**Kick-off: vertical finger cable duct with a removable cover**

Data-centre fitters need a vertical finger duct beside the rack rails, taking up no rack units. Today patch and power cables hang loose past the equipment and pull on its ports. We plan 4,000 a year, as a mid-priced product.

**Cables**
- Serve 16 U of equipment (711 mm) on either side, with an outlet within 20 mm of every port's height.
- Hold 48 data cables of 7.5 mm with the trough no more than half full. Also pass power cords up to 9 mm.
- Leave room for data cables to turn at an inside radius of 30 mm.
- Cables must go in and out with both ends still plugged in.
- Carry 7 kg of cable plus the duct's own weight, with a factor of 1.5.

**Size and mass**
- At most 940 mm long and 110 mm wide, standing no more than 85 mm off the rack's panel.
- At most 2.6 kg without cables.

**Mounting, with fixings supplied**
- Some racks have two keyholes, one above the other, 622.3 mm apart: entry 19 mm, slot 12.5 mm, in 1.5 mm sheet that is up to 1.7 mm thick with paint. The duct must hang there without tools.
- Others have two horizontal side rails with EIA-310 square holes of 9.5 mm. There it is fixed with M5 screws at four points, 742.95 mm apart in height and 44.45 mm across.

**Cover**
- Comes off and goes on by hand, without tools, with no more than 30 N at any moment, while the rack runs.
- On an upright duct it must not slide under 15 N along its length.

**Surroundings**
- Indoors and dry, 10 to 50 °C, beside warm exhaust air.
- Any large conductive part must be able to take the rack's M4 or M5 bonding lead.

---

**What the brief turns into**

The hanging load is 7 kg of cable and about 2.3 kg of duct: 9.3 × 9.81 = 91 N, or 137 N with the factor of 1.5. Hole errors may leave one keyhole carrying all of it. The load also hangs in front of the panel. With its centre at the very front, 76.5 mm out, the top fixing is pulled by 137 × 76.5 / 622 = 17 N.

**Decisions on the trough**

1. **Two slotted walls, open at the top.** Closed holes would mean unplugging every cable. A single slotted wall would serve one side only. So the trough is a U with fingers on both walls, and a cover closes the slots.

2. **Section 100 mm wide and 73 mm high when closed.** Forty-eight cables of 7.5 mm fill 2,120 mm². Below the fold of the fingers the trough is 98 × 53 mm clear, so it is 41% full. A 60 mm wide trough of the same height would be 69% full.

3. **Thirty slots a wall, 11 mm wide, at a pitch of 27.7 mm.** One slot per rack unit would leave a port up to 22 mm from its outlet. This pitch leaves 13.9 mm at most. The slots span 803 mm, and the duct is 852 mm long. An unbroken strip 25 mm high stiffens each corner and has six 4.5 mm holes for ties or side fixing.

4. **Steel DC01, 1 mm, powder coated black.** Extruded PVC is the real rival. But the walls are also the springs that hold the cover, and bent PVC relaxes at 50 °C. In steel, 1.2 mm sheet would bring the two large pieces to 2.66 kg, over the limit. Sheet of 0.8 mm would halve the springs' stiffness.

**Decisions on holding the cover**

5. **A snap along the whole length.** Ordinary screws need tools. A hinge adds pins, opens from one side only and leaves a flap in the aisle. Instead, each finger leans inward at 35° and then flares outward by 20° over its last 4 mm. The row forms a V-groove, and a fold in the cover's skirt sits in it.

6. **An overlap of 1.0 mm a side.** The fold's innermost point is 44.95 mm from the middle, and the finger tip reaches 45.99 mm. The lower flank of the V stops the cover going deeper, and the flared tip resists lifting.

7. **Walls bent half a degree open.** Each tip then stands 0.55 mm further out when free, and still presses when closed. I estimate 59 N/mm for a row. With about 0.15 mm of paint, that gives 0.7 × 59 = 41 N a side.

8. **A flared lip as lead-in.** It ends 2.6 mm outside the free tips, so a cover set on slightly off centre still gathers them. To pass the fold, a row moves about 1.7 mm and pushes back with 100 N. At the wall's foot that is 100 × 63.5 / (852 / 6) = 45 MPa, against a yield of at least 140 MPa. Peeled from a corner, single fingers bend more sharply; their roots are still to be worked out.

9. **Four pips against sliding.** Friction alone depends too much on the bend angle. Two pips 0.8 mm high in each lip drop into the slots on either side of the middle finger, with 0.5 mm of play.

**Decisions on hanging and bonding**

10. **Two PA6 buttons, 622.3 mm apart.** An 18 mm head passes the 19 mm entry and overlaps the slot by 2.75 mm a side. The 12 mm neck is 2 mm long, which leaves 0.3 mm on the thickest painted panel. The recess for the screw head reaches into the neck, so its weakest section is a ring of 52 mm². At 137 N on one button that is 2.6 MPa; moist PA6 yields at about 40 MPa at room temperature.

11. **Four 5.5 mm holes for the screwed version.** They match the side rails. The buttons stand 9 mm proud, so they are taken off first.

12. **Seven bare pads, 12 mm across, masked from the powder.** Four lie under the M5 heads and bond a screwed channel to its rack where the rails are bare metal. Two lie round the 4.5 mm end holes, for the M4 lead of a channel that is hung or sits on painted rails. One is at a 5.5 mm hole in the cover, for an M5 lead.

13. **A lock screw against unhooking.** With the buttons alone, pushing the cover up can lift an empty duct out of its keyholes, and 2.3 kg of steel could fall on someone. So once the duct hangs, an M4 × 10 thumb screw is turned by hand through the back, 15 mm above the upper button, into the open entry of the keyhole. Its upper edge is 15 + 2 = 17 mm above the button's centre, while the entry ends 9.5 mm above its own centre. An 18 mm head comes free 0.5 mm before the two centres meet, so the duct stops 17 − 9.5 − 0.5 = 7 mm short of that height. The tip reaches 8.2 mm behind the back, and the panel's far face is at most 5.5 mm behind it. The slot must let the button drop about 8 mm; a 12.5 mm slot only gets clear of a 19 mm entry 7.1 mm down, so a shorter one would hardly hold a button at all. The screw turns in a collar 1.8 mm high, drawn from the back. That is two and a half turns of thread. An upward push also tilts the collar in the thin back; what push both can bear must be worked out before release. There is a collar at each end, so the duct can hang either way up.

**Making it at 4,000 a year**

- **Channel:** turret punched, deburred, folded on a press brake from the finger tips inward, then coated. One slot tool at one pitch cuts all 60 slots. The turret also draws and taps the two M4 collars, which are plugged against the powder. Every bend has a 1 mm inside radius. The back is wider than the walls are high, which leaves room to fold the second wall.
- **Cover:** the same route, with the pips formed on the turret and six bends made from the lips inward. At least 4.3 mm of flat remains between opposite bends for the tools.
- A progressive die or roll-forming line for pieces this long is hard to justify at this volume.
- **Buttons:** 8,000 a year, injection moulded, with two slides forming the neck's groove.
- **Bought:** two M4 × 12 pan-head screws and two M4 locking nuts, which stay on if the plastic creeps; four M5 cage nuts and four M5 × 12 screws; one M4 × 10 thumb screw as the lock screw.

**Putting it together**

1. Pull the masks and gauge the channel across its free tips: 93.2 mm coated, within 1.1 mm.
2. Set the buttons on the outside of the back, pass the M4 screws through and tighten the nuts inside.
3. Snap the cover on and bring the ends flush, so that the pips drop in.
4. Pack the cage nuts, M5 screws and lock screw loose.
5. On site: take the cover off and bolt on the channel's bonding lead, with the screw's head behind the back, which cannot be reached later. Then hang the channel and at once turn the lock screw home above its upper button, or screw the channel to its rails. Connect the cover's lead, lay the cables and refit the cover.

**Check against the brief**

| Target | Verdict |
|---|---|
| 16 U, outlet within 20 mm | Met: 803 mm of outlets, 13.9 mm at worst |
| 48 cables, half full | Met: 41% |
| 9 mm cords | Met: 11 mm slots |
| 30 mm cable radius | Met: a turn takes 37.5 mm of the 98 mm width; a cable lying against its exit wall must first cross over |
| Cables stay plugged in | Met: slots open at the top |
| 91 N with a factor of 1.5 | To be tested: the button is far below its strength, but the thin back's limit of about 63 N pull per button is an estimate (17 N needed) |
| 940 × 110 mm, 85 mm off the panel | Met: 852 × 100 mm, 76.5 mm; under 80 mm with the play in the keyholes |
| 2.6 kg | Met: about 2.3 kg |
| Keyholes and side rails | Met, fixings supplied: both patterns fit, and the lock screw stops a hung duct 7 mm short of unhooking |
| Cover under 30 N | To be tested: I estimate 13 to 15 N to peel one skirt from a corner, and 21 N with the walls half a degree wide; the force to press it on from a corner has yet to be estimated |
| Cover without tools | Missed once its bonding lead is screwed on: see the weak spots |
| No sliding under 15 N | To be tested, above all with the walls half a degree narrow, where the pips do most of the work |
| 10 to 50 °C | To be tested: creep of the clamped buttons |
| Bonding | Met: a hole with a bare pad on each steel piece; the lead must bring its own screw and nut. Behind a hung back the head has 3.5 mm: an M4 pan head (3.1 mm) fits, an M5 one must be lower than the usual 3.7 mm |
| Mid price | Not costed |

**Weak spots, all open**

- About 11 N outward on one finger's tip can bring its root to the lowest yield of this steel: 11 × 35 / 2.78 = 138 MPa. If fingers must bear more, they need to be wider or of stronger steel.
- Both buttons lie on the centre line. A sideways pull above roughly 60 N at the fingers may dish the back, so such a duct should be screwed on. Where there are only keyholes, it needs a spreader plate under each nut.
- Pulling the whole cover straight off, or pressing it on all at once, takes far more than 30 N. It has to be worked from a corner. If that won't do, fewer fingers may hook.
- Without its lock screw, an empty duct can still be lifted out of its keyholes by pushing the cover upward, and could fall on someone. Until the screw is in, one hand must hold the channel. With the screw in, the duct can still rise part of the slot's length before it stops. A latch that catches by itself would be safer; none is in the model yet.
- The cover is not bonded until its lead is fitted, and then it comes away only as far as the lead reaches. To come off without tools, it needs a push-on connector for the lead.
- A hung duct can rock by one to two degrees each way, because the necks leave play on the panel. Foam pads behind the back would steady it.

design.py (build123d, millimetres) builds the pieces and their assembly, and ends with product, the parts list, where each made piece names the folder of its shop programs. Its other words: bodies: what moves as one, the first standing still; joints: a tree, each at 0 in the pose drawn; holds_by: the pair that keeps a setting, or hand, or load; followers: pushed along until they touch; order: each copy with the way it comes from, and how far; show: about six seconds of the product at work; stands: false if it is held, hung or bolted down; mounted: what a wall, door or bench holds; comes_out: pulls right out; beside: lies by the product; limbs: a latch, tab or flap that bends as part of its piece; carries: the load of its use; yearly: how many are made in a year; spec: the ratings, loads, sizes and flows of such a product; tools: tool points with their payload.

FILE: design.py
from math import cos, radians, sin, tan

from build123d import *


LENGTH, WIDTH, HEIGHT = 852, 100, 73
SHEET, BEND_R = 1, 1

# Cover skirt: out and in at 45 degrees, each flank by its run on the sheet's middle line, then a lip that flares out
SHOULDER, CATCH = 5, 5
LIP, LEAD = 8, 35  # length, and degrees off the wall: it gathers the fingers even when set on 2 mm off centre
PIP_D, PIP_H, PIP_EDGE, PIP_PLAY = 1.5, 0.8, 2.5, 0.5  # detents in the lips, astride the middle fingers
COVER_HOLE_D, COVER_HOLE_END = 5.5, 42  # one at each end

# Fingers
SLOTS, SLOT_PITCH, SLOT_W, SLOT_FLOOR = 30, 27.7, 11, 25
TIP, TIP_CHAMFER = 4, 2  # length of the flank that hooks 1 over the cover's catch; its corners
HOOK = 20  # degrees that the tip flares: so slight that a skirt peels out with under 20 N
SPLAY = 0.5  # degrees that each free wall stands open, to press on the cover with 40 N
FLEX, WALL_FOOT = 1.2, SHEET + BEND_R  # degrees that a wall gives to pass the catch, and the height it turns at
END_SLOT_X = (SLOTS - 1) * SLOT_PITCH / 2

# Fixing holes
M4_CLEAR, M5_CLEAR = 4.5, 5.5
RACK_U, U_OUTER_HOLES = 44.45, 31.75  # EIA-310: one unit, and from its first hole to its third
BUTTON_X = 14 * RACK_U / 2  # for rack keyholes 14 U apart
WALL_HOLE_XS, WALL_HOLE_Z = (171, BUTTON_X, END_SLOT_X), 15
# M5, side by side on each of two horizontal side rails of the rack, clear of the 19 inch posts
RACK_HOLE_X, RACK_HOLE_Y = (16 * RACK_U + U_OUTER_HOLES) / 2, RACK_U / 2
# Collars for the lock screw, which enters the keyhole above the upper button; one at each end, to hang either way up
LOCK_RISE, LOCK_COLLAR_D, LOCK_COLLAR_H = 15, 5, 1.8  # from the button's centre; height from the back's outer face

# Earth pads, masked from the powder on the inside: under the M5 heads, and for the lugs of the rack's bonding leads
EARTH_PAD_D = 12  # round the back's M5 and end holes, and the cover's left hole

FLANGE_D, FLANGE_H = 25, 3.5
NECK_D, NECK_H, NECK_R = 12, 2, 0.2  # 0.3 of play on that sheet
HEAD_D, HEAD_H = 18, 3.5
RECESS_D, RECESS_H = 9, 4.5  # the screw ends two pitches past its nut
DRAFT, BUTTON_R = 0.1, 0.5  # taper of each rim and groove face; edge radius
BUTTON_H = FLANGE_H + NECK_H + HEAD_H

# Bought fasteners
M4_SCREW = dict(d=4, length=12, head_d=8, head_h=3.1)  # ISO 7045
M5_SCREW = dict(d=5, length=12, head_d=9.5, head_h=3.7)  # ISO 7045
LOCK_SCREW = dict(d=4, length=10, head_d=12, head_h=5)  # thumb screw: its tip ends behind the rack's panel
NUT_AF, NUT_HEX_H, NUT_COLLAR_D, NUT_H = 7, 3.2, 6.6, 5  # ISO 10511 M4: stays on when the button creeps
CAGE_W, CAGE_L, CAGE_H, CAGE_T = 13, 11.5, 5, 0.5
SQUARE_HOLE, WING_W, WING_H, WING_HOOK = 9.5, 8, 2.5, 1  # the wings clip into an EIA-310 square hole
KIT_Y, KIT_PITCH = 90, 22  # the mounting kit comes loose


def on_lip(along, inward=0):
    """The cover's (y, z) so far down the lip from the catch's corner, and so far inside the lip's middle line."""
    s, c = sin(radians(LEAD)), cos(radians(LEAD))
    return CATCH_Y + along * s - inward * c, -CATCH_DROP - along * c - inward * s


# Middle lines of the two sections, as (y, z) from the middle outward
WALL_Y, RIDGE_Y, MID_R = (WIDTH - SHEET) / 2, WIDTH / 2, BEND_R + SHEET / 2
CATCH_Y, CATCH_DROP = RIDGE_Y - CATCH, SHEET / 2 + SHOULDER + CATCH
COVER_LINE = [(RIDGE_Y - SHOULDER, -SHEET / 2), (RIDGE_Y, -SHEET / 2 - SHOULDER), on_lip(0), on_lip(LIP)]
# The lip lies flat on the finger, and the round of the catch bears on its tip
SEAT = MID_R * tan(radians(LEAD + 45) / 2) - (MID_R + SHEET) * tan(radians(LEAD + HOOK) / 2)
GROOVE_Y, GROOVE_Z = on_lip(SEAT, SHEET)[0], HEIGHT + on_lip(SEAT, SHEET)[1]
KNEE_Z = GROOVE_Z - (WALL_Y - GROOVE_Y) / tan(radians(LEAD))
CHANNEL_LINE = [(WALL_Y, SHEET / 2), (WALL_Y, KNEE_Z), (GROOVE_Y, GROOVE_Z),
                (GROOVE_Y + TIP * sin(radians(HOOK)), GROOVE_Z + TIP * cos(radians(HOOK)))]

SIDES = (-1, 1)
EARTH_HOLES = [(s * END_SLOT_X, 0) for s in SIDES]
BACK_M4_HOLES = [(s * BUTTON_X, 0) for s in SIDES] + EARTH_HOLES
BACK_M5_HOLES = [(s * RACK_HOLE_X, t * RACK_HOLE_Y) for s in SIDES for t in SIDES]
LOCK_HOLES = [(s * (BUTTON_X + LOCK_RISE), 0) for s in SIDES]
WALL_HOLES = [(s * x, WALL_HOLE_Z) for s in SIDES for x in WALL_HOLE_XS]
COVER_HOLES = [(s * (LENGTH / 2 - COVER_HOLE_END), 0) for s in SIDES]
PIP_XS = [s * ((SLOT_PITCH - SLOT_W + PIP_D) / 2 + PIP_H + PIP_PLAY) for s in SIDES]


def folded_section(half):
    """A symmetric sheet section about its middle line, with every bend at the one radius."""
    with BuildSketch() as section:
        with BuildLine():
            FilletPolyline([(-y, z) for y, z in reversed(half)] + half, radius=MID_R)
        trace(line_width=SHEET)
    return section.sketch


def make_channel():
    """Origin: the middle of the back's outer face."""
    with BuildPart() as channel:
        extrude(Plane.YZ * folded_section(CHANNEL_LINE), amount=LENGTH / 2, both=True)
        with BuildSketch(Plane.XZ):  # cable slots, open at the top
            with Locations((0, SLOT_FLOOR + HEIGHT / 2)), GridLocations(SLOT_PITCH, 0, SLOTS, 1):
                SlotOverall(HEIGHT, SLOT_W, rotation=90)
        extrude(amount=WIDTH, both=True, mode=Mode.SUBTRACT)
        chamfer(channel.edges().filter_by(lambda e: abs(e.length - SHEET) < 0.01).group_by(Axis.Z)[-1], TIP_CHAMFER)
        with BuildSketch(Plane.XZ):  # side fixing holes
            with Locations(WALL_HOLES):
                Circle(M4_CLEAR / 2)
        extrude(amount=WIDTH, both=True, mode=Mode.SUBTRACT)
        with Locations(BACK_M4_HOLES):
            Hole(M4_CLEAR / 2, SHEET)
        with Locations(BACK_M5_HOLES):
            Hole(M5_CLEAR / 2, SHEET)
        on_back = (Align.CENTER, Align.CENTER, Align.MIN)
        with Locations(LOCK_HOLES):  # drawn inward and tapped M4
            Cylinder(LOCK_COLLAR_D / 2, LOCK_COLLAR_H, align=on_back)
            Cylinder(LOCK_SCREW["d"] / 2, LOCK_COLLAR_H, align=on_back, mode=Mode.SUBTRACT)
    return channel.part


def make_cover():
    """Origin: the middle of the outer face."""
    with BuildPart() as cover:
        extrude(Plane.YZ * folded_section(COVER_LINE), amount=LENGTH / 2, both=True)
        with Locations(COVER_HOLES):
            Hole(COVER_HOLE_D / 2, SHEET)
        for face, mode in ((SHEET / 2, Mode.ADD), (-SHEET / 2, Mode.SUBTRACT)):  # pips inside, their dimples outside
            pips = [Location((x, *on_lip(LIP - PIP_EDGE, face)), (90 + LEAD, 0, 0)) for x in PIP_XS]
            with PolarLocations(0, 2), Locations(pips):
                Cone(PIP_D / 2 + PIP_H, PIP_D / 2, PIP_H, align=(Align.CENTER, Align.CENTER, Align.MIN), mode=mode)
    return cover.part


def make_button():
    """Origin: the middle of the face that seats on the channel; the head points to +z."""
    neck_top, floor = FLANGE_H + NECK_H, BUTTON_H - RECESS_H
    with BuildPart() as button:
        with BuildSketch(Plane.XZ) as profile:
            Polygon((M4_CLEAR / 2 + DRAFT, 0), (FLANGE_D / 2 - DRAFT, 0), (FLANGE_D / 2, FLANGE_H - DRAFT),
                    (NECK_D / 2, FLANGE_H), (NECK_D / 2, neck_top), (HEAD_D / 2, neck_top + DRAFT),
                    (HEAD_D / 2 - DRAFT, BUTTON_H), (RECESS_D / 2, BUTTON_H), (RECESS_D / 2 - DRAFT, floor),
                    (M4_CLEAR / 2, floor), align=None)
            fillet(profile.vertices().filter_by_position(Axis.X, NECK_D / 2, NECK_D / 2 + DRAFT), NECK_R)
            fillet(profile.vertices().group_by(Axis.Y)[-1], BUTTON_R)
        revolve(axis=Axis.Z)
    return button.part


def make_screw(d, length, head_d, head_h):
    """Pan head with a cross recess."""
    with BuildPart() as screw:
        with BuildSketch():
            Circle(head_d / 2)
        extrude(amount=head_h)
        fillet(screw.edges().sort_by(Axis.Z)[-1], head_h / 2)
        with BuildSketch():
            Circle(d / 2)
        extrude(amount=-length)
        chamfer(screw.edges().sort_by(Axis.Z)[0], d / 8)
        with BuildSketch(Plane.XY.offset(head_h)):  # the recess as two crossed slots
            Rectangle(d, d / 4)
            Rectangle(d / 4, d)
        extrude(amount=-head_h / 2, mode=Mode.SUBTRACT)
    return screw.part


def make_nut():
    with BuildPart() as nut:
        with BuildSketch():
            RegularPolygon(NUT_AF / 2, 6, major_radius=False)
        extrude(amount=NUT_HEX_H)
        with BuildSketch():
            Circle(NUT_COLLAR_D / 2)
        extrude(amount=NUT_H)
        fillet(nut.edges().sort_by(Axis.Z)[-1], (NUT_H - NUT_HEX_H) / 3)
        Hole(M4_SCREW["d"] / 2)
    return nut.part


def make_cage_nut():
    # A square nut and its spring cage as one solid
    wing_x, hook_z = SQUARE_HOLE / 2, CAGE_H + WING_H
    with BuildPart() as cage:
        with BuildSketch():
            Rectangle(CAGE_W, CAGE_L)
        extrude(amount=CAGE_H)
        fillet(cage.edges().filter_by(Axis.Y), 2 * CAGE_T)
        with BuildSketch(Plane.XZ):
            Polygon((wing_x, CAGE_H), (wing_x, hook_z), (wing_x + WING_HOOK, hook_z), (wing_x, hook_z + CAGE_T),
                    (wing_x - CAGE_T, hook_z + CAGE_T), (wing_x - CAGE_T, CAGE_H), align=None)
            mirror(about=Plane.YZ)
        extrude(amount=WING_W / 2, both=True)
        Hole(M5_SCREW["d"] / 2)
    return cage.part


if __name__ == "__main__":
    button, nut, cage_nut = make_button(), make_nut(), make_cage_nut()
    button_screw, rack_screw = make_screw(**M4_SCREW), make_screw(**M5_SCREW)
    button_xs = [s * BUTTON_X for s in SIDES]
    kit = GridLocations(KIT_PITCH, KIT_PITCH, 2, 2).locations
    head_down = Rot(180, 0, 0)
    assembly = Compound(children=[
        Location((0, 0, BUTTON_H)) * make_channel(),  # Channel-1
        Location((0, 0, BUTTON_H + HEIGHT)) * make_cover(),  # Cover-1
        *[Location((x, 0, BUTTON_H)) * head_down * button for x in button_xs],  # Button
        *[Location((x, 0, RECESS_H)) * head_down * button_screw for x in button_xs],  # Button screw
        *[Location((x, 0, BUTTON_H + SHEET)) * nut for x in button_xs],  # Button nut
        *[Location((-1.5 * KIT_PITCH, KIT_Y, 0)) * at * cage_nut for at in kit],  # Cage nut
        *[Location((1.5 * KIT_PITCH, KIT_Y, M5_SCREW["head_h"])) * at * head_down * rack_screw for at in kit],  # Rack screw
        Location((0, KIT_Y, LOCK_SCREW["head_h"])) * head_down * make_screw(**LOCK_SCREW),  # Lock screw-1
    ])

KIT = [f"{name}-{n}" for name in ("Cage nut", "Rack screw") for n in (1, 2, 3, 4)] + ["Lock screw-1"]
product = {
    "name": "Vertical finger cable duct, 0U, 3 ft",
    "yearly": 4000,
    "pieces": {
        "Channel": {"folder": "channel", "material": "steel DC01", "finish": "black paint"},
        "Cover": {"folder": "cover", "material": "steel DC01", "finish": "black paint"},
        "Button": {"folder": "button", "material": "PA6", "finish": "black plastic"},
        "Button screw": {"bought": "ISO7045 M4x12", "finish": "blackened steel"},
        "Button nut": {"bought": "ISO10511 M4", "finish": "zinc steel"},
        "Cage nut": {"bought": "cage nut M5 for 9.5 square holes", "material": "steel", "finish": "zinc steel", "grams": 4,
                     "threads": [{"male": False, "d": 5, "pitch": 0.8, "from": [0, 0, 0], "to": [0, 0, CAGE_H]}]},
        "Rack screw": {"bought": "ISO7045 M5x12", "finish": "blackened steel"},
        "Lock screw": {"bought": "knurled thumb screw M4, 10 long", "material": "steel", "finish": "zinc steel", "grams": 5,
                       "threads": [{"male": True, "d": 4, "pitch": 0.7, "from": [0, 0, 0], "to": [0, 0, -LOCK_SCREW["length"]]}]},
    },
    "bodies": {"channel": ["Channel-1"], "cover": ["Cover-1"]},
    "limbs": [{"name": name, "of": "Channel-1", "at": [0, s * WALL_Y, WALL_FOOT], "axis": [s, 0, 0], "range": [0, FLEX],
               "box": [[-LENGTH, y0, WALL_FOOT], [LENGTH, y0 + WIDTH, HEIGHT]]}
              for name, s, y0 in (("front fingers", -1, -WIDTH), ("rear fingers", 1, 0))],
    # Upright it stays by friction and its pips, which click from finger to finger when it is pushed along
    "joints": [{"name": "slide", "type": "slide", "on": "channel", "moves": "cover", "at": [0, 0, BUTTON_H + GROOVE_Z],
                "axis": [-1, 0, 0], "range": [-LENGTH, LENGTH], "comes_out": True, "holds_by": ["front fingers", "Cover-1"]}],
    "followers": [{"joint": f"{row} fingers", "between": ["Channel-1", "Cover-1"], "toward": -1} for row in ("front", "rear")],
    "order": [
        {"put": ["Channel-1"]},
        {"put": ["Button-1", "Button-2"], "from": [0, 0, -1], "travel": 20},
        {"put": ["Button screw-1", "Button screw-2"], "from": [0, 0, -1], "travel": 20},
        {"put": ["Button nut-1", "Button nut-2"], "from": [0, 0, 1], "travel": HEIGHT},
        {"put": ["Cover-1"], "from": [0, 0, 1], "travel": 20},  # snaps over the finger tips
        {"put": KIT, "from": [0, 0, 1], "travel": 20},
    ],
    "show": [{"move": {"slide": 450}, "seconds": 2}, {"move": {"slide": -450}, "seconds": 3}, {"move": {"slide": 0}, "seconds": 1.5}],
    "stands": False,
    "mounted": ["Button-1", "Button-2"],  # hangs upright in keyholes, or is screwed on with the buttons taken off
    "beside": KIT,
    "carries": [{"on": ["Channel-1"], "newtons": 92, "way": [1, 0, 0]}],  # upright: 7 kg of cable and the duct's own weight
    "spec": {"size": [LENGTH, None, None], "grams": 2300,
             "mates": [["Rack screw-1", "M5"]],  # also cage nuts in 9.5 square holes, and buttons in keyholes
             "swap": {"pull": [0, 0, 1], "grip": "Cover-1", "release": "front fingers", "tools": False}},  # lifted at a front corner
}
